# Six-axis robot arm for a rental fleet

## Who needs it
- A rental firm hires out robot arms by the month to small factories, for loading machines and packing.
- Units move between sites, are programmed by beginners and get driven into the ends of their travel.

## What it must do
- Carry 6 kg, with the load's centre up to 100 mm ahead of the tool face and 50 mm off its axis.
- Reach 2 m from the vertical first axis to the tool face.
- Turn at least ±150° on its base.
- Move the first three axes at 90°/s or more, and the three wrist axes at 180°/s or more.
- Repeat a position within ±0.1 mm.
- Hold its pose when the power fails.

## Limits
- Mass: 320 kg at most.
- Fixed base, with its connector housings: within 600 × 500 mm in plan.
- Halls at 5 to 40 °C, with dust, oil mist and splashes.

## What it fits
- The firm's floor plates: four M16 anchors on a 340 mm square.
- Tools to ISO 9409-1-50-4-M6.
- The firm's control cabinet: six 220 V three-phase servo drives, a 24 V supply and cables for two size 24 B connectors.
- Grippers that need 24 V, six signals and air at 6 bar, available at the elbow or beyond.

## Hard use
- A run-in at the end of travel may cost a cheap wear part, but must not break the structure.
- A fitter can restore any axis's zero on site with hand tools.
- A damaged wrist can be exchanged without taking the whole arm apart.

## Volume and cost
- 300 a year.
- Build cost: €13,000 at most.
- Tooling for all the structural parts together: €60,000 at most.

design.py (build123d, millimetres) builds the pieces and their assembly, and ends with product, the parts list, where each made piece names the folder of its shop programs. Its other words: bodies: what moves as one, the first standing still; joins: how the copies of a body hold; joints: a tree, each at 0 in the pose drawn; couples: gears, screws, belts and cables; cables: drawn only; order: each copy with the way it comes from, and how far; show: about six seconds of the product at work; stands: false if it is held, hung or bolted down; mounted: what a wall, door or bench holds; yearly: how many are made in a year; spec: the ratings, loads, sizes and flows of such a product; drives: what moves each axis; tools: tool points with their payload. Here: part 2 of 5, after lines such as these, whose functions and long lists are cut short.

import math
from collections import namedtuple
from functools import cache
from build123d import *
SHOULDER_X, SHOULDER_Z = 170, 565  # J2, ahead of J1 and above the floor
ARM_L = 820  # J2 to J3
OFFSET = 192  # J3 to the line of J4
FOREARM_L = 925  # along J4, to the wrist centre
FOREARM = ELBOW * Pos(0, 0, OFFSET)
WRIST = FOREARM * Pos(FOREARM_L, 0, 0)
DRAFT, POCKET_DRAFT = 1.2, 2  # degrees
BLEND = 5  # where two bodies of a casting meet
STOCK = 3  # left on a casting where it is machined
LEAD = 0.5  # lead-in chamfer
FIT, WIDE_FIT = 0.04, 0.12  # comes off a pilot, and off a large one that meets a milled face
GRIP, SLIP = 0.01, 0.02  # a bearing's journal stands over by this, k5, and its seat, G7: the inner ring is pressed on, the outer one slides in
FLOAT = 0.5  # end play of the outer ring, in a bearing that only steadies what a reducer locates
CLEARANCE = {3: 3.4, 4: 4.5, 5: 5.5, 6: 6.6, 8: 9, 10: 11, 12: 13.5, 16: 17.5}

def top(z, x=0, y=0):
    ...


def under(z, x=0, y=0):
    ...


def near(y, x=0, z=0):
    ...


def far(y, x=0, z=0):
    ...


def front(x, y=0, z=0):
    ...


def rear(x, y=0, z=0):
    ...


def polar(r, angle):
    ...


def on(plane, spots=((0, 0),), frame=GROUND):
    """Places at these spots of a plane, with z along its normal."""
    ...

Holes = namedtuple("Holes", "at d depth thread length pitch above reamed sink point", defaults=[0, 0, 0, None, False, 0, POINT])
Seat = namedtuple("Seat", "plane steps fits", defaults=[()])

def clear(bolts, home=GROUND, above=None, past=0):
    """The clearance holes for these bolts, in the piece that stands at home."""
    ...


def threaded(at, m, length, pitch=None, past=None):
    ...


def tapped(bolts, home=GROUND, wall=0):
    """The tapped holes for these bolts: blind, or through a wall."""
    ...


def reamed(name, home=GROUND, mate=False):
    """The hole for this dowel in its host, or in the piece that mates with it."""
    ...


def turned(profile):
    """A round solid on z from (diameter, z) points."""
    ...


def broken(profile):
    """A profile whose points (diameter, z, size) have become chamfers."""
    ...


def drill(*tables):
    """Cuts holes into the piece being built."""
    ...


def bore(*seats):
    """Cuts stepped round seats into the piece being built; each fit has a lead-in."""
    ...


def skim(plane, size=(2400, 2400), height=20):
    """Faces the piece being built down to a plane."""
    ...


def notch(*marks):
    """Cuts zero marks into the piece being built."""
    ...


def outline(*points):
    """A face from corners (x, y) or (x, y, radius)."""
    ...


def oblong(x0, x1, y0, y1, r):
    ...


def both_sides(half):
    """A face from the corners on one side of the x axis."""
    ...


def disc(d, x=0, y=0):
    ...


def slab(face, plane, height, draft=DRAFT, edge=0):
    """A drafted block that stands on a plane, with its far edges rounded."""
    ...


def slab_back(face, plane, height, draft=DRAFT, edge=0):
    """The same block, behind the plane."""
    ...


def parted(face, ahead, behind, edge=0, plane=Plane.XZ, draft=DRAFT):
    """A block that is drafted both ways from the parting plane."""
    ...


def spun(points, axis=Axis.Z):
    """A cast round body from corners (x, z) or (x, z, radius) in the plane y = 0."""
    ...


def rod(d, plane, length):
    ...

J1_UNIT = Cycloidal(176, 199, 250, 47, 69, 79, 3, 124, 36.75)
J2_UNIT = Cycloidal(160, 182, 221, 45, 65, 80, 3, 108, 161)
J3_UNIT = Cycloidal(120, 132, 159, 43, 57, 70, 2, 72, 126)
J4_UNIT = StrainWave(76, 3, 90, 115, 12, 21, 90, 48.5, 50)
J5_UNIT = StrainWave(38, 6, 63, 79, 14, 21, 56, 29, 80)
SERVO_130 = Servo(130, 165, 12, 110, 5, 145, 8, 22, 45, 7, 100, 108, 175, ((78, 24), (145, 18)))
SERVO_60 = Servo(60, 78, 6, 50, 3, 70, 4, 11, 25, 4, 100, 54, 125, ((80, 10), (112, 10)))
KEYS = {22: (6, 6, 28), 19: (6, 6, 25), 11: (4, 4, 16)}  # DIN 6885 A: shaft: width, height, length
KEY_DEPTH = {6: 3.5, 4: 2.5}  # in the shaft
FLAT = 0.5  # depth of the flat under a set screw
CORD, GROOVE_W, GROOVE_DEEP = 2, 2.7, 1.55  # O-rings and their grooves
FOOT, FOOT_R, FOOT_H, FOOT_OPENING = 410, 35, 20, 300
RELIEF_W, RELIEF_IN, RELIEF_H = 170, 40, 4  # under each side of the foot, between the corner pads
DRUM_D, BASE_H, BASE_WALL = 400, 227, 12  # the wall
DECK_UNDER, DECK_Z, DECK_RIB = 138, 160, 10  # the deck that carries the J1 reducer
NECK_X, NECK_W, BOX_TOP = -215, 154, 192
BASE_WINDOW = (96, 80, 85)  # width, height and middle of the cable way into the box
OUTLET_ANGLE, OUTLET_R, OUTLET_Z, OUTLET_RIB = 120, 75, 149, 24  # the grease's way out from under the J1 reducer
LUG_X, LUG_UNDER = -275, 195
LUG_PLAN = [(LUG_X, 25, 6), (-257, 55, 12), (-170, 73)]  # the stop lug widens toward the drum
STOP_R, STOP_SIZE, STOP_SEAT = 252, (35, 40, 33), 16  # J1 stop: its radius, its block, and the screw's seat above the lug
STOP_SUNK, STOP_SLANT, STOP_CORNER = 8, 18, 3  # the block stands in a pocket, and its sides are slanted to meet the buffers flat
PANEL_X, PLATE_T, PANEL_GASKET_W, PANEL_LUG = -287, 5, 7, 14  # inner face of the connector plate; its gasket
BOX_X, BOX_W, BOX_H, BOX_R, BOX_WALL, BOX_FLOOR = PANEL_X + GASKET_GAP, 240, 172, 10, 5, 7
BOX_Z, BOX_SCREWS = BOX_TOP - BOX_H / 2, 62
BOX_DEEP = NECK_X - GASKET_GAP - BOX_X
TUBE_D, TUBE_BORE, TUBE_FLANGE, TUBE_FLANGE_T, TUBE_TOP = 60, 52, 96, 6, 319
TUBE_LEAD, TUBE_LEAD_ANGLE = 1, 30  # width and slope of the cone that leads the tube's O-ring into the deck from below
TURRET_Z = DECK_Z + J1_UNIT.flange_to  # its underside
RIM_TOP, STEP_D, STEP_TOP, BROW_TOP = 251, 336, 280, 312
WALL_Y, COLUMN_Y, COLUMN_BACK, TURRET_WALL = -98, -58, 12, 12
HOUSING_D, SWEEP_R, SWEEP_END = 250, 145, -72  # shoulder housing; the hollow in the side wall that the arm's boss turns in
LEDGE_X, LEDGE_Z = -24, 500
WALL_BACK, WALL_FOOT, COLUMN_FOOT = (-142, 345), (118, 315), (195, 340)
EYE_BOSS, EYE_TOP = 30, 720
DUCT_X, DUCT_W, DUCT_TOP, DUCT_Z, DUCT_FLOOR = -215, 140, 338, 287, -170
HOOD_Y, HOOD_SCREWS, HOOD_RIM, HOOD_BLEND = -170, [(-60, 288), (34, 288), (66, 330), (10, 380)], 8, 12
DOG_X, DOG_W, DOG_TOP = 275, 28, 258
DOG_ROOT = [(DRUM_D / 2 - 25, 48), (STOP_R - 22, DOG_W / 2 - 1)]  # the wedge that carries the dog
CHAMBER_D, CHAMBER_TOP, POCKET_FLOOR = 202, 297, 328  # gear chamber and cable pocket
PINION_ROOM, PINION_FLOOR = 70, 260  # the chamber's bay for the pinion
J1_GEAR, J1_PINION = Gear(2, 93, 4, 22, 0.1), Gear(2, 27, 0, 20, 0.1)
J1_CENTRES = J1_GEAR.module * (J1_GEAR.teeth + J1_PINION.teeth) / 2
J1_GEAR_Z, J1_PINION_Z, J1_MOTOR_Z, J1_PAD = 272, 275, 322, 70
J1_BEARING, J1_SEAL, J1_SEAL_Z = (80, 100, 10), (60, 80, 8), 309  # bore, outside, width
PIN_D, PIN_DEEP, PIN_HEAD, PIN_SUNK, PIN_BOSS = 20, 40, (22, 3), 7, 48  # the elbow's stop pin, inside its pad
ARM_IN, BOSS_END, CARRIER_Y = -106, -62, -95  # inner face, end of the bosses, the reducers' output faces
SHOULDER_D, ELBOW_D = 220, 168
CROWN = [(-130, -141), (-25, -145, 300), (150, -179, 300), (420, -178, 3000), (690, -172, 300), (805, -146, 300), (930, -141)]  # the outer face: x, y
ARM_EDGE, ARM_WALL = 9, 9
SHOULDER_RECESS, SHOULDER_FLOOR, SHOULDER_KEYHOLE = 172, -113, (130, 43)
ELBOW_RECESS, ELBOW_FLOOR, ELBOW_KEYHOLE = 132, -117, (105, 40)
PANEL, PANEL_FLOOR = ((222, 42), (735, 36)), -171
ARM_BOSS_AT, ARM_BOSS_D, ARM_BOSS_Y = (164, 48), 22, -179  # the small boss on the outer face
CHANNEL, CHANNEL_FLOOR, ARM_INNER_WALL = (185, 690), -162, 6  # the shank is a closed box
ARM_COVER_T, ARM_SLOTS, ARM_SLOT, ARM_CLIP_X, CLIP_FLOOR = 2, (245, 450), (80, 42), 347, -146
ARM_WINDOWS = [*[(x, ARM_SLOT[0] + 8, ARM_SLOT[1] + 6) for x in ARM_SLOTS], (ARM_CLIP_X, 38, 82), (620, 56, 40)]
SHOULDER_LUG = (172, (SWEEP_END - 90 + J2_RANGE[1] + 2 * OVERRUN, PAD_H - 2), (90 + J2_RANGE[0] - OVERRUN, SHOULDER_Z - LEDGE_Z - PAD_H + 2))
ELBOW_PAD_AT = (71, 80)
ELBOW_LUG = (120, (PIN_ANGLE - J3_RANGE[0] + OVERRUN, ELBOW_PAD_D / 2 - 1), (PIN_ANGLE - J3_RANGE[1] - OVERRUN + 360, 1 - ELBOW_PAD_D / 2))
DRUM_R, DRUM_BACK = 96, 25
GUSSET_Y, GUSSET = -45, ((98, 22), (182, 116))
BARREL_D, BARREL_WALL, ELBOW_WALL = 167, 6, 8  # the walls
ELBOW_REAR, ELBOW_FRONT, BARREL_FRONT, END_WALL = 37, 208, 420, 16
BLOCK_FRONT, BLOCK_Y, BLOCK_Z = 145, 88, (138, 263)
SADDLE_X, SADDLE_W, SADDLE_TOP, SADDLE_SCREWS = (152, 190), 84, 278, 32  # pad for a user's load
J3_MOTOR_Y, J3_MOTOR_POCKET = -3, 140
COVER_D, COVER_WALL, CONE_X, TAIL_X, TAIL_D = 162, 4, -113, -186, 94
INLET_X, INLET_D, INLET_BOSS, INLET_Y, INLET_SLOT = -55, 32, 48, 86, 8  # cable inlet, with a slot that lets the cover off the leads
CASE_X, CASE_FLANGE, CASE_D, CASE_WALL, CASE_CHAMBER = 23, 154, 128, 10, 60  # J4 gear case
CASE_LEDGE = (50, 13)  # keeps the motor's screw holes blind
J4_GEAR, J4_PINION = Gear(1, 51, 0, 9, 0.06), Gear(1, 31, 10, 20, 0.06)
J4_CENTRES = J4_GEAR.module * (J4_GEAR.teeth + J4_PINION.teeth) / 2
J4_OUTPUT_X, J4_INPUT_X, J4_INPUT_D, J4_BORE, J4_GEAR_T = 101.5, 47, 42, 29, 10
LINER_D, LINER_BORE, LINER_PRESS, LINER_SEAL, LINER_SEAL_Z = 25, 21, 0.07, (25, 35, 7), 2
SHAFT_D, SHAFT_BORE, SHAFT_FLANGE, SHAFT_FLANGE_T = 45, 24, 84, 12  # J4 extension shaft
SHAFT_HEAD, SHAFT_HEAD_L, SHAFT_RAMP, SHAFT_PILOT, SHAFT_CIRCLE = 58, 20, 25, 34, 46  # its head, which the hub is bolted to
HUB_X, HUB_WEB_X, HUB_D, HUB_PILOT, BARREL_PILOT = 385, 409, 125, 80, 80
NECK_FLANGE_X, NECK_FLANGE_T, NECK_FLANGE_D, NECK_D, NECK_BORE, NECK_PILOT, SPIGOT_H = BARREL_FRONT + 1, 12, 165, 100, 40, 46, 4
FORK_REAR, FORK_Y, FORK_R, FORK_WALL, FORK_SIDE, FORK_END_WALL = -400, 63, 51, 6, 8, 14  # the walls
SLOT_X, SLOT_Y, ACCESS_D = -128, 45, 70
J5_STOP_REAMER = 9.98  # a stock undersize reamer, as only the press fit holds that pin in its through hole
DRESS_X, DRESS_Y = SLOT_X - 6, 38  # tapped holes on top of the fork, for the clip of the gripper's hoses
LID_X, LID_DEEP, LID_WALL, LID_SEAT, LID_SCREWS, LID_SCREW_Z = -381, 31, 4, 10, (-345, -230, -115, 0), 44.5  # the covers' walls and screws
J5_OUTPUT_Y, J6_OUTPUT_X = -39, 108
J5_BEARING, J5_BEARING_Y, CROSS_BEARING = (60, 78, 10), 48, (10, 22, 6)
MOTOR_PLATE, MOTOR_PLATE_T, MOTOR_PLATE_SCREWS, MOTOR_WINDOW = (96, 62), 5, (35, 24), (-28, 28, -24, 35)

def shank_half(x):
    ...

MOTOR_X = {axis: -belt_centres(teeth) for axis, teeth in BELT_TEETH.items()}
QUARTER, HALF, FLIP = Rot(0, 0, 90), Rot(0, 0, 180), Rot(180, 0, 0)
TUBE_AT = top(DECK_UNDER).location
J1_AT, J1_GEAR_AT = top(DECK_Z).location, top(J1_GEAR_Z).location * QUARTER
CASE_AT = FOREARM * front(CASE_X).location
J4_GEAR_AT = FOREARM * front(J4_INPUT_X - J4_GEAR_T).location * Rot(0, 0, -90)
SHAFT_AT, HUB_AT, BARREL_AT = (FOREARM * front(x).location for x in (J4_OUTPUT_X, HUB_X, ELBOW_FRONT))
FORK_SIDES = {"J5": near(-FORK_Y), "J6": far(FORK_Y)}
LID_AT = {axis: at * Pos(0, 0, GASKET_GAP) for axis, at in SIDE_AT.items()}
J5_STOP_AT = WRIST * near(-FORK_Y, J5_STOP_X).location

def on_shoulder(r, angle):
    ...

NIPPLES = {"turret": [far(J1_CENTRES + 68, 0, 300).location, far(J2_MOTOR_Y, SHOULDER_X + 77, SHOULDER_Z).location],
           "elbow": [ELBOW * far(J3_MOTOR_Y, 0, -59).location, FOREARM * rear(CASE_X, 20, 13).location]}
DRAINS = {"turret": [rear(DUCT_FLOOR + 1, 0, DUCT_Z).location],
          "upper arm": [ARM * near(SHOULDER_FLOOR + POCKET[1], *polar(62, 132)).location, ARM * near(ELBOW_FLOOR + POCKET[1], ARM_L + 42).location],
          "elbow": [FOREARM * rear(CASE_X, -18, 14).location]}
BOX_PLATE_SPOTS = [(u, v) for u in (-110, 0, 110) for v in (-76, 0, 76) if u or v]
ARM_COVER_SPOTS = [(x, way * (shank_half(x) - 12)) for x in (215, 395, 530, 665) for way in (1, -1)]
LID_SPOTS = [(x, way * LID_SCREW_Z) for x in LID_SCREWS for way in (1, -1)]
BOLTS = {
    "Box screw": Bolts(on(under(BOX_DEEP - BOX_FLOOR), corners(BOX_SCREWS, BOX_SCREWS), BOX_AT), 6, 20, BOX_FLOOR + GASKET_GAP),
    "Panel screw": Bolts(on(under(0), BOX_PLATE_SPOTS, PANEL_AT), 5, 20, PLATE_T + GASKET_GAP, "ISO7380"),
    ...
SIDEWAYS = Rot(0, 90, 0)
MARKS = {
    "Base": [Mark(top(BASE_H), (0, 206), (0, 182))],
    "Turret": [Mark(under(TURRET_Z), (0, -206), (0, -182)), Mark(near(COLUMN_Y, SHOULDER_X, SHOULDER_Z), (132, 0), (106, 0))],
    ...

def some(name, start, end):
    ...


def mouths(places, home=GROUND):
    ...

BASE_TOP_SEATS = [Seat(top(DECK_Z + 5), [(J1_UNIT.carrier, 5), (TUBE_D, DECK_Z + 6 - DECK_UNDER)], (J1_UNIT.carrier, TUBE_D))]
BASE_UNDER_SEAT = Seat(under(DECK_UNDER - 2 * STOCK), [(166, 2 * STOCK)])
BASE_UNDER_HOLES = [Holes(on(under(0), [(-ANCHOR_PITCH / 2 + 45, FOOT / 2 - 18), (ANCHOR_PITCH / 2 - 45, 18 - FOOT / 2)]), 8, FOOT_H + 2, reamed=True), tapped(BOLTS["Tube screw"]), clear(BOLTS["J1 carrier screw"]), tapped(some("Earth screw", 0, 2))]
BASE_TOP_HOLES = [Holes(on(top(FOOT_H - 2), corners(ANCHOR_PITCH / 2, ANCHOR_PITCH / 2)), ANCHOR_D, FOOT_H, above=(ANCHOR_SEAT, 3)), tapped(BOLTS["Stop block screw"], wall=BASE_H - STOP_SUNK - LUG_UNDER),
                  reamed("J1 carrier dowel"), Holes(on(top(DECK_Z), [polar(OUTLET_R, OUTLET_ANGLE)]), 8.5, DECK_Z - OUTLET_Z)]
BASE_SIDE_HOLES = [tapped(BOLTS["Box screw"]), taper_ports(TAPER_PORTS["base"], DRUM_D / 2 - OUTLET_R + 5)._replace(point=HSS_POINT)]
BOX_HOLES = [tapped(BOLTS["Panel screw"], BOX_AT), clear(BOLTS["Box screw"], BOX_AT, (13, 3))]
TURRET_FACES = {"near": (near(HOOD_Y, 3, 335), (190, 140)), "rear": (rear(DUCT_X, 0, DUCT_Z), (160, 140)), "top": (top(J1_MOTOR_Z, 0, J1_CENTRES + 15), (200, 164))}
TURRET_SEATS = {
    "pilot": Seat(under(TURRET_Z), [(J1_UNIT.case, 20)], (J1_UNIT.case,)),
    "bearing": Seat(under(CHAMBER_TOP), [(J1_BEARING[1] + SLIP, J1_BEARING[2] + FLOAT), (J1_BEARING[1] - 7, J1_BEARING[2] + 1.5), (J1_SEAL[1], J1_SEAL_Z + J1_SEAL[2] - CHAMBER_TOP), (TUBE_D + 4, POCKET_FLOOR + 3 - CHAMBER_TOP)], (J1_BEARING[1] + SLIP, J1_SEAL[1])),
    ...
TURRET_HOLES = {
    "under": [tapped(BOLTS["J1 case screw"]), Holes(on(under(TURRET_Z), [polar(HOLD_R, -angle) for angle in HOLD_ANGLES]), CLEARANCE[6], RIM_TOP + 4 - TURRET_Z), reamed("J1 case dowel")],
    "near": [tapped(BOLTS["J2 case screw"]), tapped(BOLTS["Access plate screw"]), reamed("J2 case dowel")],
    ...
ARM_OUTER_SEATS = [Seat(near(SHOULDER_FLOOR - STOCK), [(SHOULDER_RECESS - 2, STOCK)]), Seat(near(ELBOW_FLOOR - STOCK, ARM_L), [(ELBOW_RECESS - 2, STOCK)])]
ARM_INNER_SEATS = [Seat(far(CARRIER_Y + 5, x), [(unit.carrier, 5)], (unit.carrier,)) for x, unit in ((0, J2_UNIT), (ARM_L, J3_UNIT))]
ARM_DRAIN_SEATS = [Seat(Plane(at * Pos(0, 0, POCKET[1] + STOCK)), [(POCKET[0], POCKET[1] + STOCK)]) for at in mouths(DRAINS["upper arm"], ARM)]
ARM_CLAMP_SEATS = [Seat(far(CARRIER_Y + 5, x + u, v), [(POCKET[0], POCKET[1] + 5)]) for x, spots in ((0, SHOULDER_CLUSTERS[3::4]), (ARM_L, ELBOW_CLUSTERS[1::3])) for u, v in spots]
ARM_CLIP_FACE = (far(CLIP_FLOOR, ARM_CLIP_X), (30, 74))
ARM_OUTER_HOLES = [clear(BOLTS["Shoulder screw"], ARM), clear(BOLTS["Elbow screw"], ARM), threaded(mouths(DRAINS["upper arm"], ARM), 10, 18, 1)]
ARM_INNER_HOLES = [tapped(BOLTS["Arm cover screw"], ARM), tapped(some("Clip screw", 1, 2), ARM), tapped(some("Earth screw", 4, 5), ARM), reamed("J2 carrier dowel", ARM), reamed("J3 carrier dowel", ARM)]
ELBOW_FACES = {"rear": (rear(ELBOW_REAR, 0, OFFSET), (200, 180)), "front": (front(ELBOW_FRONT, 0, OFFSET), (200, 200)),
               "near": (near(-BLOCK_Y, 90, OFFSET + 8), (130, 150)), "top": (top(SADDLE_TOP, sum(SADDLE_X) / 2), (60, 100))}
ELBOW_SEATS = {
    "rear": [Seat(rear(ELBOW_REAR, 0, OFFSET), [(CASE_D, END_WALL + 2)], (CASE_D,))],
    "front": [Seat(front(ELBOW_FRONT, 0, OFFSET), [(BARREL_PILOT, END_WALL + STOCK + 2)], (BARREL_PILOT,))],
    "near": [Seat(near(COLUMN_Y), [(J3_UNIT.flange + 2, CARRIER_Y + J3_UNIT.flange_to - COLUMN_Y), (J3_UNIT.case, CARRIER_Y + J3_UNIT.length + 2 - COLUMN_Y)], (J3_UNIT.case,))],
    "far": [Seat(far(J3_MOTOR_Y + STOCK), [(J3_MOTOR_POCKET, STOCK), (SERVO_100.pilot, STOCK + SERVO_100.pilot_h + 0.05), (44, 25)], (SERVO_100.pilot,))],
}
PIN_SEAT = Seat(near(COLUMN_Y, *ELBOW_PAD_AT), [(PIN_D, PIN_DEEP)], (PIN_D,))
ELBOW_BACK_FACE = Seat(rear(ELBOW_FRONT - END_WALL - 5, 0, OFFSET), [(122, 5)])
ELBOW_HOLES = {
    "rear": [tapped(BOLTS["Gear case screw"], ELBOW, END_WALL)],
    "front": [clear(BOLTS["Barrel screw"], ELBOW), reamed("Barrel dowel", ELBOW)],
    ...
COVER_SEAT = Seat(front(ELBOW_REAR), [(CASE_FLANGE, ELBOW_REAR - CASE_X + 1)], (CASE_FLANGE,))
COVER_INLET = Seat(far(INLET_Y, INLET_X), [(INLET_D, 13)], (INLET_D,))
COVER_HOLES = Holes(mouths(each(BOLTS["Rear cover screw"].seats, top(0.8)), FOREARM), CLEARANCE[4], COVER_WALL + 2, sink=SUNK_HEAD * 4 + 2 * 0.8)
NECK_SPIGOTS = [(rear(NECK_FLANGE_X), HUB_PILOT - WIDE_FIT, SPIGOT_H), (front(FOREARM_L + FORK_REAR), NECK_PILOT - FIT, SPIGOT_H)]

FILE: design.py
NECK_HOLES = [clear(BOLTS["Neck screw"], FOREARM, (12, 14), 2), tapped(BOLTS["Fork screw"], FOREARM), reamed("Neck dowel", FOREARM, True), reamed("Fork dowel", FOREARM)]

FORK_SEATS = {
    "rear": Seat(rear(FORK_REAR), [(NECK_PILOT, SPIGOT_H + 0.5), (NECK_BORE, FORK_END_WALL + 3)], (NECK_PILOT,)),
    "J5": Seat(FORK_SIDES["J5"], [(J5_UNIT.flange + 1, FORK_Y + J5_OUTPUT_Y - J5_UNIT.flange_from), (J5_UNIT.nose, FORK_Y - SLOT_Y + 1)], (J5_UNIT.nose,)),
    "J6": Seat(FORK_SIDES["J6"], [(J5_BEARING[1] + SLIP, FORK_Y - J5_BEARING_Y + FLOAT), (J5_BEARING[1] - 4, FORK_Y - SLOT_Y + 1)], (J5_BEARING[1] + SLIP,)),
}
FORK_BACK_FACE = Seat(front(FORK_REAR + FORK_END_WALL + 4), [(69, 4)])
FORK_HOLES = {"rear": [clear(BOLTS["Fork screw"], WRIST), reamed("Fork dowel", WRIST, True)], "top": [threaded(on(top(FORK_R, DRESS_X), [(0, -DRESS_Y), (0, DRESS_Y)]), 5, 10)],
              **{axis: [tapped(some("Fork cover screw", 8 * k, 8 * k + 8), WRIST), tapped(some("Motor plate screw", 4 * k, 4 * k + 4), WRIST, FORK_SIDE + 0.5), tapped(some("Tensioner screw", 2 * k, 2 * k + 2), WRIST, FORK_SIDE + 0.5)] for k, axis in enumerate(FORK_SIDES)}}
FORK_HOLES["J5"] += [tapped(BOLTS["J5 unit screw"], WRIST, 8), Holes(mouths([J5_STOP_AT], WRIST), J5_STOP_REAMER, FORK_Y - SLOT_Y + 2, reamed=True)]
LID_HOLES = clear(some("Fork cover screw", 0, 8), LID_AT["J5"], (8.5, 2.5), 2)


# ---------------------------------------------------------------- base
@cache
def base_body():
    r, lean, high = DRUM_D / 2, math.tan(math.radians(DRAFT)), BASE_H + STOCK
    foot_r, top_r, floor = r + 2, r + 2 - lean * (high - FOOT_H), DECK_Z + 5
    with BuildPart() as body:
        add(slab(oblong(-FOOT / 2, FOOT / 2, -FOOT / 2, FOOT / 2, FOOT_R), top(-STOCK), FOOT_H + STOCK, POCKET_DRAFT, 2))
        add(spun([(0, 0), (foot_r + lean * FOOT_H, 0), (top_r, high), (top_r - BASE_WALL + 2, high), (top_r - BASE_WALL - 1, floor, 6), (0, floor)]))
        add(slab(oblong(NECK_X - STOCK - 4, -r + 30, -NECK_W / 2 - 2, NECK_W / 2 + 2, 6), top(-STOCK), BOX_TOP + STOCK, edge=4) - rod(2 * top_r - BASE_WALL, top(floor - 2), BASE_H))
        fillet(body.edges(Select.NEW), BLEND)
        skim(rear(NECK_X))
        lug = slab(both_sides(LUG_PLAN), top(BOX_TOP - 5), high - BOX_TOP + 5)
        add(lug - slab(oblong(2 * LUG_X, NECK_X + 4, -r, r, 3), under(LUG_UNDER), 20, 0) - rod(2 * top_r - BASE_WALL, top(floor - 2), BASE_H))
    return body.part


@cache
def base_room():
    r, roof = DRUM_D / 2 - BASE_WALL, DECK_UNDER - STOCK
    w, h, z = BASE_WINDOW
    with BuildPart() as room:
        add(spun([(0, -STOCK), (FOOT_OPENING / 2, -STOCK), (FOOT_OPENING / 2, FOOT_H - 2), (r + 2, FOOT_H - 2, 8), (r - 1, roof + 14, 8), (110, roof + 14, 8), (92, roof), (0, roof)]))
        for angle in range(45, 360, 90):  # ribs from the deck to the drum
            add(parted(outline((100, roof + 20), (100, roof + 4), (r + 10, roof - 70), (r + 10, roof + 20)), DECK_RIB / 2, DECK_RIB / 2, 3, draft=0).rotate(Axis.Z, angle), mode=Mode.SUBTRACT)
        add(parted(oblong(85, r + 10, roof + 2, roof + 24, 3), OUTLET_RIB / 2, OUTLET_RIB / 2, 3, draft=0).rotate(Axis.Z, OUTLET_ANGLE), mode=Mode.SUBTRACT)
        add(slab(oblong(-w / 2, w / 2, -h / 2, h / 2, 16), rear(-r + 20, 0, z), 70, 0))
    return room.part


def stop_outline(play=0):
    """The stop block from above; it widens away from the axis."""
    u, v, slant = STOP_SIZE[0] / 2 + play, STOP_SIZE[1] / 2 + play / math.cos(math.radians(STOP_SLANT)), math.tan(math.radians(STOP_SLANT))
    return both_sides([(-u, v + u * slant, STOP_CORNER + play), (u, v - u * slant, STOP_CORNER + play)])


def foot_reliefs():
    return [oblong(FOOT / 2 - RELIEF_IN, FOOT / 2 + 2 * RELIEF_IN, -RELIEF_W / 2, RELIEF_W / 2, RELIEF_IN / 2).rotate(Axis.Z, angle) for angle in range(0, 360, 90)]


def make_base():
    with BuildPart() as base:
        add(base_body())
        add(base_room(), mode=Mode.SUBTRACT)
        skim(under(0))
        skim(top(BASE_H))
        add([slab(face, top(0), RELIEF_H, 0) for face in foot_reliefs()], mode=Mode.SUBTRACT)
        add(slab(stop_outline(), top(BASE_H - STOP_SUNK, -STOP_R), STOP_SUNK, 0), mode=Mode.SUBTRACT)
        bore(*BASE_TOP_SEATS, BASE_UNDER_SEAT)
        with Locations(TUBE_AT):
            Cone(TUBE_D / 2 + TUBE_LEAD, TUBE_D / 2, TUBE_LEAD / math.tan(math.radians(TUBE_LEAD_ANGLE)), align=(Align.CENTER, Align.CENTER, Align.MIN), mode=Mode.SUBTRACT)
        drill(*BASE_UNDER_HOLES, *BASE_TOP_HOLES, *BASE_SIDE_HOLES)
        notch(*MARKS["Base"])
    return base.part


@cache
def connector_box_body():
    return slab(oblong(-BOX_W / 2, BOX_W / 2, -BOX_H / 2, BOX_H / 2, BOX_R), top(-2), BOX_DEEP + 2, edge=4)


def panel_lugs():
    """Round the connector plate's screws, running out to the side."""
    half = PANEL_LUG / 2
    span = lambda u: sorted((u - math.copysign(half, u), 2 * u)) if u else (-half, half)
    return [oblong(*span(u), *span(v), half - 1) for u, v in BOX_PLATE_SPOTS]


@cache
def connector_box_room():
    (w, h), (wide, high, z) = (BOX_W / 2 - BOX_WALL, BOX_H / 2 - BOX_WALL), BASE_WINDOW
    bosses = [slab_back(lug, top(BOX_DEEP), BOX_DEEP + 4) for lug in panel_lugs()]
    with BuildPart() as room:
        add(slab(oblong(-w, w, -h, h, BOX_R), top(-2), BOX_DEEP + 2 - BOX_FLOOR - 1.5, 1.5, 3))
        add(bosses, mode=Mode.SUBTRACT)
        add(slab(oblong(-wide / 2 - 3, wide / 2 + 3, -high / 2 - 3, high / 2 + 3, 18), top(BOX_DEEP - 14, 0, z - BOX_Z), 14, POCKET_DRAFT))
    return room.part


def make_connector_box():
    with BuildPart() as box:
        add(connector_box_body())
        add(connector_box_room(), mode=Mode.SUBTRACT)
        skim(under(0))
        drill(*BOX_HOLES)
    return box.part


# ---------------------------------------------------------------- turret
def side_wall():
    """The outline of the turret's side wall, which is hollowed for the upper arm's boss."""
    low, tip = RIM_TOP - 10, on_shoulder(SWEEP_R + 27, SWEEP_END)
    with BuildSketch() as wall:
        add(outline((WALL_BACK[0], low), (WALL_FOOT[0], low), (*WALL_FOOT, 20), tip, on_shoulder(SWEEP_R - 40, SWEEP_END),
                    (SHOULDER_X - 80, LEDGE_Z), (LEDGE_X, LEDGE_Z), (LEDGE_X, LEDGE_Z - 28, 16), (*WALL_BACK, 30)))
        with Locations((SHOULDER_X, SHOULDER_Z)):
            Circle(SWEEP_R, mode=Mode.SUBTRACT)
        fillet([v for v in wall.vertices() if v.Y > LEDGE_Z - 1 or v.X > SHOULDER_X], 7)
    return wall.sketch


def hood_outline(margin):
    with BuildSketch() as face:
        Polygon(*HOOD_SCREWS, align=None)
        offset(amount=margin)
        if margin < 0:
            fillet(face.vertices(), 8)
    return face.sketch


@cache
def turret_body():
    r, step, low = DRUM_D / 2, STEP_D / 2, TURRET_Z - STOCK
    tangent = on_shoulder(HOUSING_D / 2 + 1, -27)
    with BuildSketch() as column:
        add(outline((60, RIM_TOP - 10), (COLUMN_FOOT[0], RIM_TOP - 10), (*COLUMN_FOOT, 60), tangent, (SHOULDER_X, SHOULDER_Z), (20, LEDGE_Z - 20), (20, 400)))
        with Locations((SHOULDER_X, SHOULDER_Z)):
            Circle(HOUSING_D / 2 + 1)
    with BuildPart() as hood:
        add(slab(hood_outline(HOOD_RIM + HOOD_BLEND + 6), near(WALL_Y + 2), 2, 0))
        add(slab(hood_outline(HOOD_RIM + 3), near(WALL_Y + 8), WALL_Y + 8 - HOOD_Y + 2, 2))
        fillet(hood.edges(Select.NEW).filter_by_position(Axis.Y, WALL_Y - 1, WALL_Y + 1), HOOD_BLEND)
    with BuildPart() as body:  # the small blends round its column and bosses are left sharp
        add(spun([(0, low - 6), (r, low - 6), (r, RIM_TOP, 6), (step, RIM_TOP + 3, 5), (step, STEP_TOP, 5), (0, STEP_TOP + 12)]) & parted(oblong(-2 * r, 2 * r, low - 2.8, 2 * STEP_TOP, 5), r + 1, r + 1))
        add(spun([(0, RIM_TOP), (step - 0.5, RIM_TOP), (step - 0.5, BROW_TOP, 5), (0, BROW_TOP + 12)]) & parted(oblong(100, 2 * r, RIM_TOP - 20, 2 * BROW_TOP, 5), r, r))
        add(spun([(0, RIM_TOP), (CHAMBER_D / 2 + TURRET_WALL, RIM_TOP), (CHAMBER_D / 2 + TURRET_WALL, BROW_TOP, 8), (0, BROW_TOP + 8)]))
        add(parted(side_wall(), -WALL_Y, COLUMN_BACK, 4))
        fillet(body.edges(Select.NEW), BLEND)
        add(parted(column.sketch, -COLUMN_Y, COLUMN_BACK, 4))
        add(parted(oblong(SHOULDER_X - EYE_BOSS / 2 - 1, SHOULDER_X + EYE_BOSS / 2 + 1, EYE_TOP - 45, EYE_TOP + 1, 4), -COLUMN_Y - 2, 4, 2.5) & slab(oblong(0, 300, 600, 800, 5), near(-28), 60, 0))
        add(hood.part)
        add(parted(oblong(DUCT_X - STOCK - 1, -120, low - 2, DUCT_TOP + 1, 6), DUCT_W / 2, DUCT_W / 2, 4))
        add(parted(oblong(r - 20, DOG_X, low - 1, DOG_TOP, 5), DOG_W / 2, DOG_W / 2, 2))
        add(parted(oblong(r - 20, DOG_X, low - 1, DOG_TOP - 0.5, 5), r / 3, r / 3) & slab(both_sides(DOG_ROOT), top(low - 10), DOG_TOP - low + 10, 0, 4))
        add(slab_back(oblong(-J1_PAD - 4, J1_PAD + 4, RIM_TOP - 12, POCKET_FLOOR + 0.5, 8), near(0), 200) & slab(oblong(-80, 80, -50, J1_CENTRES + 68, 42), top(200), 200, 0))
        add(slab_back(disc(J2_UNIT.flange - 3, SHOULDER_X, SHOULDER_Z), near(COLUMN_Y - 1), CARRIER_Y + J2_UNIT.flange_to - STOCK - COLUMN_Y + 1, POCKET_DRAFT, 4), mode=Mode.SUBTRACT)
        add(slab_back(disc(J2_UNIT.case - 2 * STOCK, SHOULDER_X, SHOULDER_Z), near(-40), 24, POCKET_DRAFT, 4), mode=Mode.SUBTRACT)
    return body.part


@cache
def turret_rooms():
    """The gear chamber with the groove round it, the cable pocket with the hood's window, and the rear pocket."""
    low, pilot_top = TURRET_Z - 12, DECK_Z + J1_UNIT.length + 4
    with BuildPart() as chamber:
        add(spun([(0, low), (J1_UNIT.case / 2 - STOCK, low), (J1_UNIT.case / 2 - STOCK, pilot_top), (CHAMBER_D / 2, pilot_top + 5), (CHAMBER_D / 2, CHAMBER_TOP, 4), (0, CHAMBER_TOP)]))
        add(slab(disc(PINION_ROOM), top(PINION_FLOOR, 0, J1_CENTRES), 75, 0))
    with BuildPart() as groove:
        add(spun([(128, low), (156, low), (155, STEP_TOP - TURRET_WALL, 8), (129, STEP_TOP - TURRET_WALL, 8)]))
        add(rod(PINION_ROOM + 2 * TURRET_WALL, top(PINION_FLOOR - TURRET_WALL, 0, J1_CENTRES), 40), mode=Mode.SUBTRACT)  # a full wall stays round the pinion's bay
    with BuildSketch() as shallow:
        add(outline((40, POCKET_FLOOR), (COLUMN_FOOT[0] - TURRET_WALL, POCKET_FLOOR, 6), (COLUMN_FOOT[0] - TURRET_WALL, COLUMN_FOOT[1] + 3), (COLUMN_FOOT[0] + 60, 480), (40, 480)))
        with Locations((SHOULDER_X, SHOULDER_Z)):
            Circle(HOUSING_D / 2, mode=Mode.SUBTRACT)
        fillet([v for v in shallow.vertices() if v.X > 100 and v.Y > POCKET_FLOOR + 50], 6)
    with BuildPart() as pocket:
        add(slab(outline((-126, POCKET_FLOOR + 1, 8), (100, POCKET_FLOOR + 1, 8), (165, 385, 8), (85, 425, 30), (20, 486, 6), (-10, 486, 6), (-10, 467, 20), (-126, 343, 8)), near(COLUMN_BACK + 1), COLUMN_BACK + 1 - WALL_Y - TURRET_WALL, 0, 5))
        add(slab(shallow.sketch, near(COLUMN_BACK + 1), COLUMN_BACK + 1 - COLUMN_Y - TURRET_WALL, 0, 5))
        add(slab(hood_outline(-8), near(WALL_Y + TURRET_WALL + 8), 100, 0) - rod(CHAMBER_D + 2 * TURRET_WALL, top(RIM_TOP), POCKET_FLOOR + 1 - RIM_TOP))
    duct = slab(oblong(-42, 42, -30, 30, 10), front(DUCT_X - 8, 0, DUCT_Z), DUCT_FLOOR - DUCT_X + 7, POCKET_DRAFT, 5)
    return chamber.part, groove.part, pocket.part, duct


def make_turret():
    with BuildPart() as turret:
        add(turret_body())
        add(turret_rooms(), mode=Mode.SUBTRACT)
        skim(under(TURRET_Z))
        for face, size in TURRET_FACES.values():
            skim(face, size, 12)
        bore(*TURRET_SEATS.values())
        drill(*sum(TURRET_HOLES.values(), []))
        notch(*MARKS["Turret"])
    return turret.part


# ---------------------------------------------------------------- upper arm
def along_shank(x0, x1, inset, r):
    return outline((x0, inset - shank_half(x0), r), (x1, inset - shank_half(x1), r), (x1, shank_half(x1) - inset, r), (x0, shank_half(x0) - inset, r))


def keyhole(d, reach, half, x, way):
    """A round recess that runs out toward the shank."""
    far_corner = math.hypot(reach, half)
    u, v = polar(d / 2, math.degrees(math.atan2(half, reach) + math.acos(d / 2 / far_corner)))
    with BuildSketch() as face:
        with BuildLine():
            Polyline((x + way * u, v), (x + way * reach, half), (x + way * reach, -half), (x + way * u, -v))
            ThreePointArc((x + way * u, -v), (x - way * d / 2, 0), (x + way * u, v))
        make_face()
        fillet([p for p in face.vertices() if abs(p.X - x - way * reach) < 1e-3], 18)
    return face.sketch


def boss_with_lug(d, lug, x):
    r, *flanks = lug
    (root0, tip0), (root1, tip1) = ([Vector(x, 0) + Vector(s, off).rotate(Axis.Z, angle) for s in (d / 4, math.sqrt(r * r - off * off))] for angle, off in flanks)
    with BuildSketch() as face:
        with BuildLine():
            Polyline(tip1, root1, (x, 0), root0, tip0)
            RadiusArc(tip0, tip1, -r)
        make_face()
        with Locations((x, 0)):
            Circle(d / 2)
        fillet([p for p in face.vertices() if abs(p.Y) > 1], 5)
    return face.sketch


@cache
def upper_arm_body():
    with BuildSketch() as side:
        Polygon((0, -shank_half(0)), (ARM_L, -shank_half(ARM_L)), (ARM_L, shank_half(ARM_L)), (0, shank_half(0)), align=None)
        Circle(SHOULDER_D / 2)
        with Locations((ARM_L, 0)):
            Circle(ELBOW_D / 2)
        fillet([v for v in side.vertices() if abs(v.Y) > 1], 220)
    crown = slab(outline((CROWN[0][0], 0), *CROWN, (CROWN[-1][0], 0)), top(-150), 300, 0)
    (x0, w0), (x1, w1) = PANEL
    with BuildPart() as body:
        add(slab(side.sketch, near(ARM_IN), 90, POCKET_DRAFT))
        add(crown, mode=Mode.INTERSECT)
        fillet([e for e in body.edges() if e.bounding_box().max.Y < ARM_IN - 20 and e.bounding_box().size.X + e.bounding_box().size.Z > 0 and not (abs(e.center().Z) < 1 and e.geom_type == GeomType.LINE)], ARM_EDGE)
        add(slab(keyhole(SHOULDER_RECESS + 2, *SHOULDER_KEYHOLE, 0, 1), near(SHOULDER_FLOOR - STOCK), 80, -3), mode=Mode.SUBTRACT)
        add(slab(keyhole(ELBOW_RECESS + 2, *ELBOW_KEYHOLE, ARM_L, -1), near(ELBOW_FLOOR - STOCK), 80, -3), mode=Mode.SUBTRACT)
        add(slab(outline((x0, -w0, 16), (x1, -w1, 16), (x1, w1, 16), (x0, w0, 16)), near(PANEL_FLOOR), 10, -55), mode=Mode.SUBTRACT)
        add(slab(disc(ARM_BOSS_D + 4, *ARM_BOSS_AT), near(ARM_BOSS_Y + 8), 8, 15, 1.5))
        for d, lug, x, unit in ((SHOULDER_D, SHOULDER_LUG, 0, J2_UNIT), (ELBOW_D, ELBOW_LUG, ARM_L, J3_UNIT)):
            add(slab_back(boss_with_lug(d - 1, lug, x), near(ARM_IN), BOSS_END - ARM_IN, edge=2))
            add(slab(disc(unit.case + 10, x), near(BOSS_END + 1), BOSS_END + 1 - CARRIER_Y - 5, POCKET_DRAFT, 3), mode=Mode.SUBTRACT)
    return body.part


def arm_windows():
    return [oblong(x - length / 2, x + length / 2, -w / 2, w / 2, min(length, w) / 2 - 6) for x, length, w in ARM_WINDOWS]


@cache
def upper_arm_room():
    roof = ARM_IN - ARM_COVER_T - ARM_INNER_WALL
    with BuildPart() as room:
        add(slab(along_shank(*CHANNEL, ARM_WALL + 1, 14), near(roof), roof - CHANNEL_FLOOR, POCKET_DRAFT, 4))
        fillet(room.faces().sort_by(Axis.Y)[-1].edges(), 4)
        add(slab_back(oblong(ARM_CLIP_X - 13, ARM_CLIP_X + 13, -35, 35, 8), near(CHANNEL_FLOOR - 2), CLIP_FLOOR - CHANNEL_FLOOR + 4, POCKET_DRAFT), mode=Mode.SUBTRACT)
        add([slab_back(oblong(u - 8, u + 8, *sorted((v - math.copysign(8, v), 2 * v)), 7), near(CHANNEL_FLOOR - 2), ARM_IN - CHANNEL_FLOOR, 0) for u, v in ARM_COVER_SPOTS], mode=Mode.SUBTRACT)
        add([slab(window, near(ARM_IN), ARM_IN - roof + 1, 0) for window in arm_windows()])
    return room.part


def arm_cover_outline(play=0):
    return along_shank(CHANNEL[0] - 7 - play, CHANNEL[1] + 7 + play, 4 - play, 14)


def make_upper_arm():
    with BuildPart() as arm:
        add(upper_arm_body())
        add(upper_arm_room(), mode=Mode.SUBTRACT)
        add(slab(arm_cover_outline(0.5), near(ARM_IN), ARM_COVER_T, 0), mode=Mode.SUBTRACT)
        skim(*ARM_CLIP_FACE, 4)
        bore(*ARM_OUTER_SEATS, *ARM_INNER_SEATS)
        bore(*ARM_DRAIN_SEATS, *ARM_CLAMP_SEATS)
        drill(*ARM_OUTER_HOLES, *ARM_INNER_HOLES)
        notch(*MARKS["Upper arm"])
    return arm.part


# ---------------------------------------------------------------- elbow
@cache
def elbow_housing_body():
    r, raw = DRUM_R, STOCK + 2
    with BuildPart() as body:
        add(rod(BARREL_D, front(ELBOW_REAR - raw, 0, OFFSET), ELBOW_FRONT - ELBOW_REAR + 2 * raw) & parted(oblong(ELBOW_REAR - raw + 0.5, ELBOW_FRONT + raw - 0.5, 0, 400, 5), 100, 100))
        add(parted(oblong(ELBOW_REAR - raw, BLOCK_FRONT + 2, BLOCK_Z[0] - 1, BLOCK_Z[1] + 2, 9), BLOCK_Y + 2, BLOCK_Y, 6))
        add(parted(oblong(*SADDLE_X, OFFSET, SADDLE_TOP + STOCK, 4), SADDLE_W / 2, SADDLE_W / 2, 3))
        fillet(body.edges(Select.NEW), BLEND)
        add(parted(outline((ELBOW_REAR + 4, 0), (80, 0), (*GUSSET[0], 8), (*GUSSET[1], 8), (GUSSET[1][0], OFFSET), (ELBOW_REAR + 4, OFFSET)), -GUSSET_Y, DRUM_BACK - 1, 6))
        fillet(body.edges(Select.NEW), BLEND)
        add(parted(outline((-r, -r, r - 2), (r, -r + 6, 16), (r, 25, 80), (r - 6, r + 3, 14), (-r - 3, r - 3, 12)), -COLUMN_Y, DRUM_BACK, 4))
        fillet(body.edges(Select.NEW), BLEND)
        add(slab(disc(PIN_BOSS, *ELBOW_PAD_AT), near(GUSSET_Y + 8), GUSSET_Y + 8 - COLUMN_Y, edge=3))
        add(slab(disc(J3_UNIT.flange - 3), far(COLUMN_Y - 1), CARRIER_Y + J3_UNIT.flange_to - STOCK - COLUMN_Y + 1, POCKET_DRAFT, 4), mode=Mode.SUBTRACT)
        add(slab(disc(J3_UNIT.case - 2 * STOCK), far(-48), 23, POCKET_DRAFT, 4), mode=Mode.SUBTRACT)
        add(slab(disc(J3_MOTOR_POCKET + 5), near(DRUM_BACK + 1), DRUM_BACK + 1 - J3_MOTOR_Y - STOCK, POCKET_DRAFT, 1.5), mode=Mode.SUBTRACT)
    return body.part

@cache
def elbow_housing_room():
    x0, x1, r = ELBOW_REAR + END_WALL, ELBOW_FRONT - END_WALL + STOCK, BARREL_D / 2 - ELBOW_WALL
    rear_r, front_r = CASE_D / 2 - STOCK, BARREL_PILOT / 2 - STOCK
    with BuildPart() as room:
        add(spun([(ELBOW_REAR - 10, 0), (ELBOW_FRONT + 10, 0), (ELBOW_FRONT + 10, front_r), (x1 - 2 * STOCK, front_r), (x1 - 2 * STOCK, r, 6), (x0, r, 4), (x0, rear_r), (ELBOW_REAR - 10, rear_r)], Axis.X).moved(Pos(0, 0, OFFSET)))
        add(parted(oblong(x0 + 2, BLOCK_FRONT - ELBOW_WALL + 2, BLOCK_Z[0] + ELBOW_WALL, BLOCK_Z[1] - ELBOW_WALL, 8), BLOCK_Y - 10, BLOCK_Y - 10, 5, draft=0))
        add(parted(outline((DRUM_R + 1, 34, 5), (GUSSET[1][0] - 10, GUSSET[1][1] + 2, 8), (GUSSET[1][0] - 10, 150, 8), (x0 + 8, 150, 8), (x0 + 8, 102, 8), (DRUM_R + 1, 102, 8)), -GUSSET_Y - 10, DRUM_BACK - 9, 4, draft=0))
    return room.part


def make_elbow_housing():
    with BuildPart() as elbow:
        add(elbow_housing_body())
        add(elbow_housing_room(), mode=Mode.SUBTRACT)
        for face, size in ELBOW_FACES.values():
            skim(face, size, 12)
        bore(*sum(ELBOW_SEATS.values(), []), ELBOW_BACK_FACE, PIN_SEAT)
        drill(*sum(ELBOW_HOLES.values(), []))
        notch(*MARKS["Elbow housing"])
    return elbow.part


@cache
def rear_cover_body():
    r = COVER_D / 2
    with BuildPart() as body:
        add(spun([(TAIL_X - 1, 0), (ELBOW_REAR + 10, 0), (ELBOW_REAR + 10, r), (CONE_X, r, 25), (TAIL_X - 1, TAIL_D / 2, 8)], Axis.X))
        add(rod(INLET_BOSS, far(r - 12, INLET_X), 30))
        add(parted(oblong(TAIL_X, ELBOW_REAR + STOCK + 1, -100, INLET_Y + 2.5, 5), 100, 100, plane=Plane.XY), mode=Mode.INTERSECT)
    return body.part


@cache
def rear_cover_room():
    r, w = COVER_D / 2 - COVER_WALL, COVER_WALL
    return spun([(TAIL_X + w + 1, 0), (ELBOW_REAR + 10, 0), (ELBOW_REAR + 10, r - 2), (CASE_X + 1, r - 2), (CASE_X - 1, r + 0.2), (CONE_X + 1, r + 0.2, 21), (TAIL_X + w + 1, TAIL_D / 2 - 2, 5)], Axis.X)


def make_rear_cover():
    with BuildPart() as cover:
        add(rear_cover_body())
        add(rear_cover_room(), mode=Mode.SUBTRACT)
        skim(front(ELBOW_REAR))
        skim(far(INLET_Y, INLET_X), (80, 80))
        bore(COVER_SEAT, COVER_INLET)
        with Locations((INLET_X, INLET_Y, 0)):
            Box(ELBOW_REAR - INLET_X, 12, INLET_SLOT, align=(Align.MIN, Align.MAX, Align.CENTER), mode=Mode.SUBTRACT)
        drill(COVER_HOLES)
    return cover.part


# ---------------------------------------------------------------- forearm
@cache
def neck_body():
    x0, x1, r = NECK_FLANGE_X, FOREARM_L + FORK_REAR, NECK_D / 2
    with BuildPart() as body:
        add(rod(NECK_FLANGE_D, front(x0 - 10), 30) & parted(oblong(x0 - STOCK - 1, x0 + NECK_FLANGE_T + 1, -100, 100, 3), 100, 100, plane=Plane.XY))
        add(spun([(x0 - 10, 0), (x1 + 10, 0), (x1 + 10, r), (x0 + NECK_FLANGE_T + 7, r, 14), (x0 + 6, r + 13), (x0 - 2, r), (x0 - 10, r - 8)], Axis.X) & parted(oblong(x0 - SPIGOT_H - STOCK, x1 + SPIGOT_H + STOCK, -100, 100, 3), 100, 100, plane=Plane.XY))
        add(parted(outline((x0 + 4, -r - 9), (x0 + 40, -r - 5, 80), (x1 + 5, -r - 1), (x1 + 5, r + 1), (x0 + 40, r + 5, 80), (x0 + 4, r + 9)), 13, 13, 0, Plane.XY, 12))
    return body.part


@cache
def neck_room():
    x0, x1, r, bore_r = NECK_FLANGE_X, FOREARM_L + FORK_REAR, NECK_D / 2 - 8, NECK_BORE / 2 - 2
    return spun([(x0 - 12, 0), (x1 + 12, 0), (x1 + 12, bore_r), (x1 - 22, bore_r), (x1 - 22, r, 8), (x0 + 14, r, 6), (x0 + 6, 32), (x0 - 12, 32)], Axis.X)


def make_neck():
    with BuildPart() as neck:
        add(neck_body())
        add(neck_room(), mode=Mode.SUBTRACT)
        for face, d, height in NECK_SPIGOTS:
            with Locations(face):
                add(turned([(d, 0), (d, height - LEAD), (d - 2 * LEAD, height), (0, height), (0, 20), (200, 20), (200, 0)]), mode=Mode.SUBTRACT)
        drill(*NECK_HOLES)
        notch(*MARKS["Neck"])
    return neck.part


@cache
def fork_body():
    y, x0 = FORK_Y + STOCK + 0.5, FORK_REAR - STOCK - 1
    plan = outline((x0, -y), (FORK_R + 5, -y), (FORK_R + 5, -SLOT_Y), (SLOT_X, -SLOT_Y, 8), (SLOT_X, SLOT_Y, 8), (FORK_R + 5, SLOT_Y), (FORK_R + 5, y), (x0, y))
    with BuildPart() as body:
        with BuildSketch(near(100)):
            Circle(FORK_R)
            Rectangle(-x0 + 5, 2 * FORK_R, align=(Align.MAX, Align.CENTER))
        extrude(amount=200)
        add(parted(plan, FORK_R + 2, FORK_R + 2, 0, Plane.XY), mode=Mode.INTERSECT)
        add(spun([(x0 - 2, 0), (100, 0), (100, 90), (FORK_REAR + 36, 90), (x0 - 2, NECK_D / 2 - 7)], Axis.X), mode=Mode.INTERSECT)
    return body.part


@cache
def fork_room():
    y, z, x0, x1 = FORK_Y - FORK_SIDE, FORK_R - FORK_WALL, FORK_REAR + FORK_END_WALL + 2, SLOT_X - 12
    u0, u1, v0, v1 = MOTOR_WINDOW
    with BuildPart() as room:
        add(slab(oblong(-y, y, -z, z, 14), front(x0), x1 - x0, 0, 5))
        add(spun([(x0, 0), (x1, 0), (x1, 90), (x0 + 38, 90), (x0, 48)], Axis.X), mode=Mode.INTERSECT)
        add(rod(NECK_BORE - 2 * STOCK, front(FORK_REAR - 10), 40))
        add(rod(ACCESS_D, front(x1 - 5), 25))
        for axis, side in FORK_SIDES.items():
            add(slab(oblong(MOTOR_X[axis] + u0, MOTOR_X[axis] + u1, v0, v1, 4), side.offset(-20), 30, 0))
    return room.part


def make_fork():
    with BuildPart() as fork:
        add(fork_body())
        add(fork_room(), mode=Mode.SUBTRACT)
        for face in (near(-FORK_Y), far(FORK_Y), rear(FORK_REAR)):
            skim(face)
        bore(*FORK_SEATS.values(), FORK_BACK_FACE)
        drill(*sum(FORK_HOLES.values(), []))
        notch(*MARKS["Fork"])
    return fork.part


def lid_outline(inset, x0, r):
    with BuildSketch() as face:
        Circle(FORK_R - inset)
        Rectangle(-x0, 2 * (FORK_R - inset), align=(Align.MAX, Align.CENTER))
        fillet(face.vertices().group_by(Axis.X)[0], r)
    return face.sketch


def lid_shell(inset, high, edge):
    with BuildPart() as shell:
        for z, lean, x0 in ((-2, 0, LID_X + inset), (high, high / 16, LID_X + inset + 0.6 * (high + 2))):
            with BuildSketch(top(z)):
                add(lid_outline(inset + lean, x0, 26 - inset))
        loft(ruled=True)
        fillet(shell.faces().sort_by(Axis.Z)[-1].edges(), edge)
    return shell.part


def lid_lugs(half):
    """Round a fork cover's screws, running out to the side."""
    return [oblong(x - half, x + half, *sorted((math.copysign(LID_SCREW_Z - half, y), 2 * y)), half - 0.5) for x, y in LID_SPOTS]


def round_lid_screws(half, z, deep):
    """Blocks that hang from this level round the screws."""
    return [slab_back(lug, top(z), deep, POCKET_DRAFT) for lug in lid_lugs(half)]


@cache
def fork_cover_body():
    return lid_shell(0.3, LID_DEEP, 7) - round_lid_screws(5.5, LID_DEEP + 1, LID_DEEP - LID_SEAT - 0.5)


@cache
def fork_cover_room():
    return lid_shell(0.3 + LID_WALL, LID_DEEP - LID_WALL, 3.5) - round_lid_screws(10, LID_DEEP, LID_DEEP + 4)


def make_fork_cover():
    with BuildPart() as cover:
        add(fork_cover_body())
        add(fork_cover_room(), mode=Mode.SUBTRACT)
        skim(under(0))
        drill(LID_HOLES)
    return cover.part


# outside and inside run up the axis as (diameter, z), or (diameter, z, chamfer)
Round = namedtuple("Round", "outside inside")


def section(shape):
    """The closed profile of a round piece, with its chamfers."""
    return broken([*shape.outside, *(shape.inside or [(0, shape.outside[0][1]), (0, shape.outside[-1][1])])[::-1]])


def tip_d(gear):
    return gear.module * (gear.teeth + 2)


def half_tooth(module, teeth, backlash, r):
    """Half the angle of an involute tooth at radius r, in radians."""
    pitch_r, involute = module * teeth / 2, lambda a: math.tan(a) - a
    base_r = pitch_r * math.cos(math.radians(20))
    return (math.pi * module / 2 - backlash) / (2 * pitch_r) + involute(math.radians(20)) - involute(math.acos(min(base_r / r, 1)))


def tooth_gaps(gear):
    """The gaps between the teeth of a spur gear, which has a tooth on x."""
    m, pitch_r = gear.module, gear.module * gear.teeth / 2
    flank = [polar(r, 180 / gear.teeth - math.degrees(half_tooth(m, gear.teeth, gear.backlash, r))) for r in (pitch_r - 0.85 * m, pitch_r + 0.1 * m, pitch_r + 1.1 * m)]
    other = [(x, -y) for x, y in flank]
    with BuildSketch() as gap:
        with BuildLine():
            ThreePointArc(*flank)
            Line(flank[-1], other[-1])
            ThreePointArc(*other[::-1])
            ThreePointArc(other[0], (pitch_r - 1.25 * m, 0), flank[0])
        make_face()
    with BuildSketch(top(gear.start)) as gaps:
        with PolarLocations(0, gear.teeth, 180 / gear.teeth):
            add(gap.sketch)
    return gaps.sketch


def keyway_top(shaft):
    """From the axis to the floor of the keyway in a hub."""
    w, h, _ = KEYS[shaft]
    return shaft / 2 + h - KEY_DEPTH[w] + 0.3


def cut_hub_keyway(shaft, z0, z1):
    with Locations((0, 0, z0)):
        Box(keyway_top(shaft), KEYS[shaft][0], z1 - z0, align=(Align.MIN, Align.CENTER, Align.MIN), mode=Mode.SUBTRACT)


def key_shape(shaft, height):
    """A key's outline from the floor of its keyway outward along x; its length lies on z."""
    w, _, length = KEYS[shaft]
    with BuildPart() as key:
        with BuildSketch(front(shaft / 2 - KEY_DEPTH[w])):
            SlotOverall(length, w, rotation=90)
        extrude(amount=height)
    return key.part


def cut_flat(d, z0, z1):
    with Locations((d / 2 - FLAT, 0, z0)):
        Box(d, 2 * d, z1 - z0, align=(Align.MIN, Align.CENTER, Align.MIN), mode=Mode.SUBTRACT)


def cut_groove(d, z, w):
    """For an O-ring round a pilot."""
    add(turned([(d, z), (d + 3 * GROOVE_DEEP, z), (d + 3 * GROOVE_DEEP, z + w), (d, z + w)]), mode=Mode.SUBTRACT)


TUBE_GROOVE = (TUBE_D - 2 * GROOVE_DEEP, 16, GROOVE_W)  # diameter, start, width
CABLE_TUBE = Round([(TUBE_FLANGE, -TUBE_FLANGE_T, LEAD), (TUBE_FLANGE, 0), (TUBE_D - FIT, 0), (TUBE_D - FIT, TUBE_TOP - DECK_UNDER - 3), (TUBE_D - 2, TUBE_TOP - DECK_UNDER)],
                   [(TUBE_BORE, -TUBE_FLANGE_T, 1.5), (TUBE_BORE, TUBE_TOP - DECK_UNDER, 1)])
TUBE_HOLES = clear(BOLTS["Tube screw"], TUBE_AT)


def make_cable_tube():
    with BuildPart() as tube:
        add(turned(section(CABLE_TUBE)))
        cut_groove(*TUBE_GROOVE)
        drill(TUBE_HOLES)
    return tube.part


GEAR_BORE, GEAR_WEB, GEAR_RIM, GEAR_JOURNAL = 68, 10, 166, CHAMBER_TOP - J1_GEAR_Z
CENTRE_GEAR = Round([(GEAR_RIM + 8, 0, LEAD), (GEAR_RIM + 8, J1_GEAR.start), (tip_d(J1_GEAR), J1_GEAR.start, LEAD), (tip_d(J1_GEAR), J1_GEAR.end, LEAD), (J1_BEARING[0] + 5, J1_GEAR.end), (J1_BEARING[0] + 5, GEAR_JOURNAL),
                     (J1_BEARING[0] + GRIP, GEAR_JOURNAL), (J1_BEARING[0] + GRIP, GEAR_JOURNAL + J1_BEARING[2], LEAD)], [(GEAR_BORE, 0, LEAD), (GEAR_BORE, GEAR_JOURNAL + J1_BEARING[2], LEAD)])
CENTRE_GEAR_HOLES = clear(BOLTS["Centre gear screw"], J1_GEAR_AT, (11, J1_GEAR.end - GEAR_WEB))


def make_centre_gear():
    with BuildPart() as gear:
        add(turned(section(CENTRE_GEAR)))
        drill(CENTRE_GEAR_HOLES)
        extrude(tooth_gaps(J1_GEAR), J1_GEAR.end - J1_GEAR.start, mode=Mode.SUBTRACT)
    return gear.part


J1_PINION_L = J1_MOTOR_Z - SERVO_130.collar - J1_PINION_Z
J1_PINION_BLANK = Round([(tip_d(J1_PINION), 0, LEAD), (tip_d(J1_PINION), J1_PINION.end, LEAD), (40, J1_PINION.end), (40, J1_PINION_L, LEAD)], [(SERVO_130.shaft, 0, LEAD), (SERVO_130.shaft, J1_PINION_L, LEAD)])


def make_j1_pinion():
    with BuildPart() as pinion:
        add(turned(section(J1_PINION_BLANK)))
        cut_hub_keyway(SERVO_130.shaft, 0, J1_PINION_L)
        extrude(tooth_gaps(J1_PINION), J1_PINION.end, mode=Mode.SUBTRACT)
    return pinion.part


END_WASHER = Round([(32, 0, LEAD), (32, 3, LEAD)], [(CLEARANCE[6], 0), (CLEARANCE[6], 3)])


def make_end_washer():
    with BuildPart() as washer:
        add(turned(section(END_WASHER)))
    return washer.part


J4_GEAR_BLANK = Round([(tip_d(J4_GEAR), 0, 0.3), (tip_d(J4_GEAR), J4_GEAR.end, 0.3), (J4_INPUT_D + 6, J4_GEAR.end), (J4_INPUT_D + 6, J4_GEAR_T + 3, 0.3)],
                      [(J4_BORE, 0, 0.3), (J4_BORE, J4_GEAR_T), (J4_INPUT_D, J4_GEAR_T), (J4_INPUT_D, J4_GEAR_T + 3, LEAD)])
J4_GEAR_HOLES = clear(BOLTS["J4 gear screw"], J4_GEAR_AT)


def make_j4_gear():
    with BuildPart() as gear:
        add(turned(section(J4_GEAR_BLANK)))
        drill(J4_GEAR_HOLES)
        extrude(tooth_gaps(J4_GEAR), J4_GEAR.end, mode=Mode.SUBTRACT)
    return gear.part


J4_PINION_HUB = 22
J4_PINION_BLANK = Round([(J4_PINION_HUB, 0, LEAD), (J4_PINION_HUB, J4_PINION.start), (tip_d(J4_PINION), J4_PINION.start, 0.3), (tip_d(J4_PINION), J4_PINION.end, 0.3)], [(SERVO_60.shaft, 0, LEAD), (SERVO_60.shaft, J4_PINION.end, LEAD)])
J4_PINION_HOLE = threaded([QUARTER * Pos(J4_PINION_HUB / 2, 0, 5) * SIDEWAYS], 4, 7.5)


def make_j4_pinion():
    with BuildPart() as pinion:
        add(turned(section(J4_PINION_BLANK)))
        cut_hub_keyway(SERVO_60.shaft, 0, J4_PINION.end)
        drill(J4_PINION_HOLE)
        extrude(tooth_gaps(J4_PINION), J4_PINION.end - J4_PINION.start, mode=Mode.SUBTRACT)
    return pinion.part


CASE_L = J4_OUTPUT_X - J4_UNIT.flange_to - CASE_X
CASE_STEP = J4_OUTPUT_X - J4_UNIT.length - CASE_X - 0.5
GEAR_CASE = Round([(CASE_FLANGE - WIDE_FIT, 0, LEAD), (CASE_FLANGE - WIDE_FIT, ELBOW_REAR - CASE_X, LEAD), (CASE_D - WIDE_FIT, ELBOW_REAR - CASE_X), (CASE_D - WIDE_FIT, CASE_L, 1)],
                  [(LINER_D, 0), (LINER_D, CASE_WALL, 0.3), (CASE_LEDGE[0], CASE_WALL), CASE_LEDGE, (CASE_CHAMBER, CASE_LEDGE[1]), (CASE_CHAMBER, CASE_STEP), (J4_UNIT.back, CASE_STEP), (J4_UNIT.back, CASE_L, LEAD)])
CASE_MOTOR_SEAT = Seat(under(0, 0, -J4_CENTRES), [(SERVO_60.pilot, SERVO_60.pilot_h + 0.5), (tip_d(J4_PINION) + 3, SERVO_60.shaft_l + 2)], (SERVO_60.pilot,))
CASE_HOLES = {"rear": [clear(BOLTS["Gear case screw"], CASE_AT), tapped(BOLTS["J4 motor screw"], CASE_AT), threaded(mouths(NIPPLES["elbow"][1:], CASE_AT), 6, CASE_LEDGE[1] + 2), threaded(mouths(DRAINS["elbow"], CASE_AT), 10, CASE_LEDGE[1] + 2, 1)],
              "front": [tapped(BOLTS["J4 unit screw"], CASE_AT)], "jig": [tapped(BOLTS["Rear cover screw"], CASE_AT)]}


def make_gear_case():
    with BuildPart() as case:
        add(turned(section(GEAR_CASE)))
        bore(CASE_MOTOR_SEAT)
        drill(*sum(CASE_HOLES.values(), []))
    return case.part


LINER_L = J4_OUTPUT_X + LINER_SEAL_Z + LINER_SEAL[2] - FLOAT - CASE_X
CABLE_LINER = Round([(LINER_D + LINER_PRESS, 0, 0.3), (LINER_D + LINER_PRESS, CASE_WALL), (LINER_D + 1.5, CASE_WALL), (LINER_D + 1.5, CASE_WALL + 2), (LINER_D, CASE_WALL + 2), (LINER_D, LINER_L, 0.8)],
                    [(LINER_BORE, 0, LEAD), (LINER_BORE, LINER_L, LEAD)])


def make_cable_liner():
    with BuildPart() as liner:
        add(turned(section(CABLE_LINER)))
    return liner.part


SHAFT_SHOULDER = HUB_X - J4_OUTPUT_X
SHAFT_L, SHAFT_NECK = SHAFT_SHOULDER + SPIGOT_H, SHAFT_SHOULDER - SHAFT_HEAD_L
SHAFT_WAIST = [(SHAFT_D, SHAFT_FLANGE_T), (SHAFT_D, SHAFT_NECK - (SHAFT_HEAD - SHAFT_D) / 2 / math.tan(math.radians(SHAFT_RAMP))), (SHAFT_HEAD, SHAFT_NECK)]
EXTENSION_SHAFT = Round([(SHAFT_FLANGE, -2.5, LEAD), (SHAFT_FLANGE, SHAFT_FLANGE_T, LEAD), *SHAFT_WAIST, (SHAFT_HEAD, SHAFT_SHOULDER, LEAD), (SHAFT_PILOT - FIT, SHAFT_SHOULDER), (SHAFT_PILOT - FIT, SHAFT_L, LEAD)],
                        [(J4_UNIT.output, -2.5, LEAD), (J4_UNIT.output, 0), (38, 0), (38, LINER_SEAL_Z), (LINER_SEAL[1], LINER_SEAL_Z, LEAD), (LINER_SEAL[1], LINER_SEAL_Z + LINER_SEAL[2]), (SHAFT_BORE, LINER_SEAL_Z + LINER_SEAL[2], 0.3), (SHAFT_BORE, SHAFT_L, 1)])
SHAFT_HOLES = {"flange": [clear(BOLTS["Shaft screw"], SHAFT_AT)], "head": [tapped(BOLTS["Hub screw"], SHAFT_AT), reamed("Hub dowel", SHAFT_AT)]}


def make_extension_shaft():
    with BuildPart() as shaft:
        add(turned(section(EXTENSION_SHAFT)))
        drill(*sum(SHAFT_HOLES.values(), []))
    return shaft.part
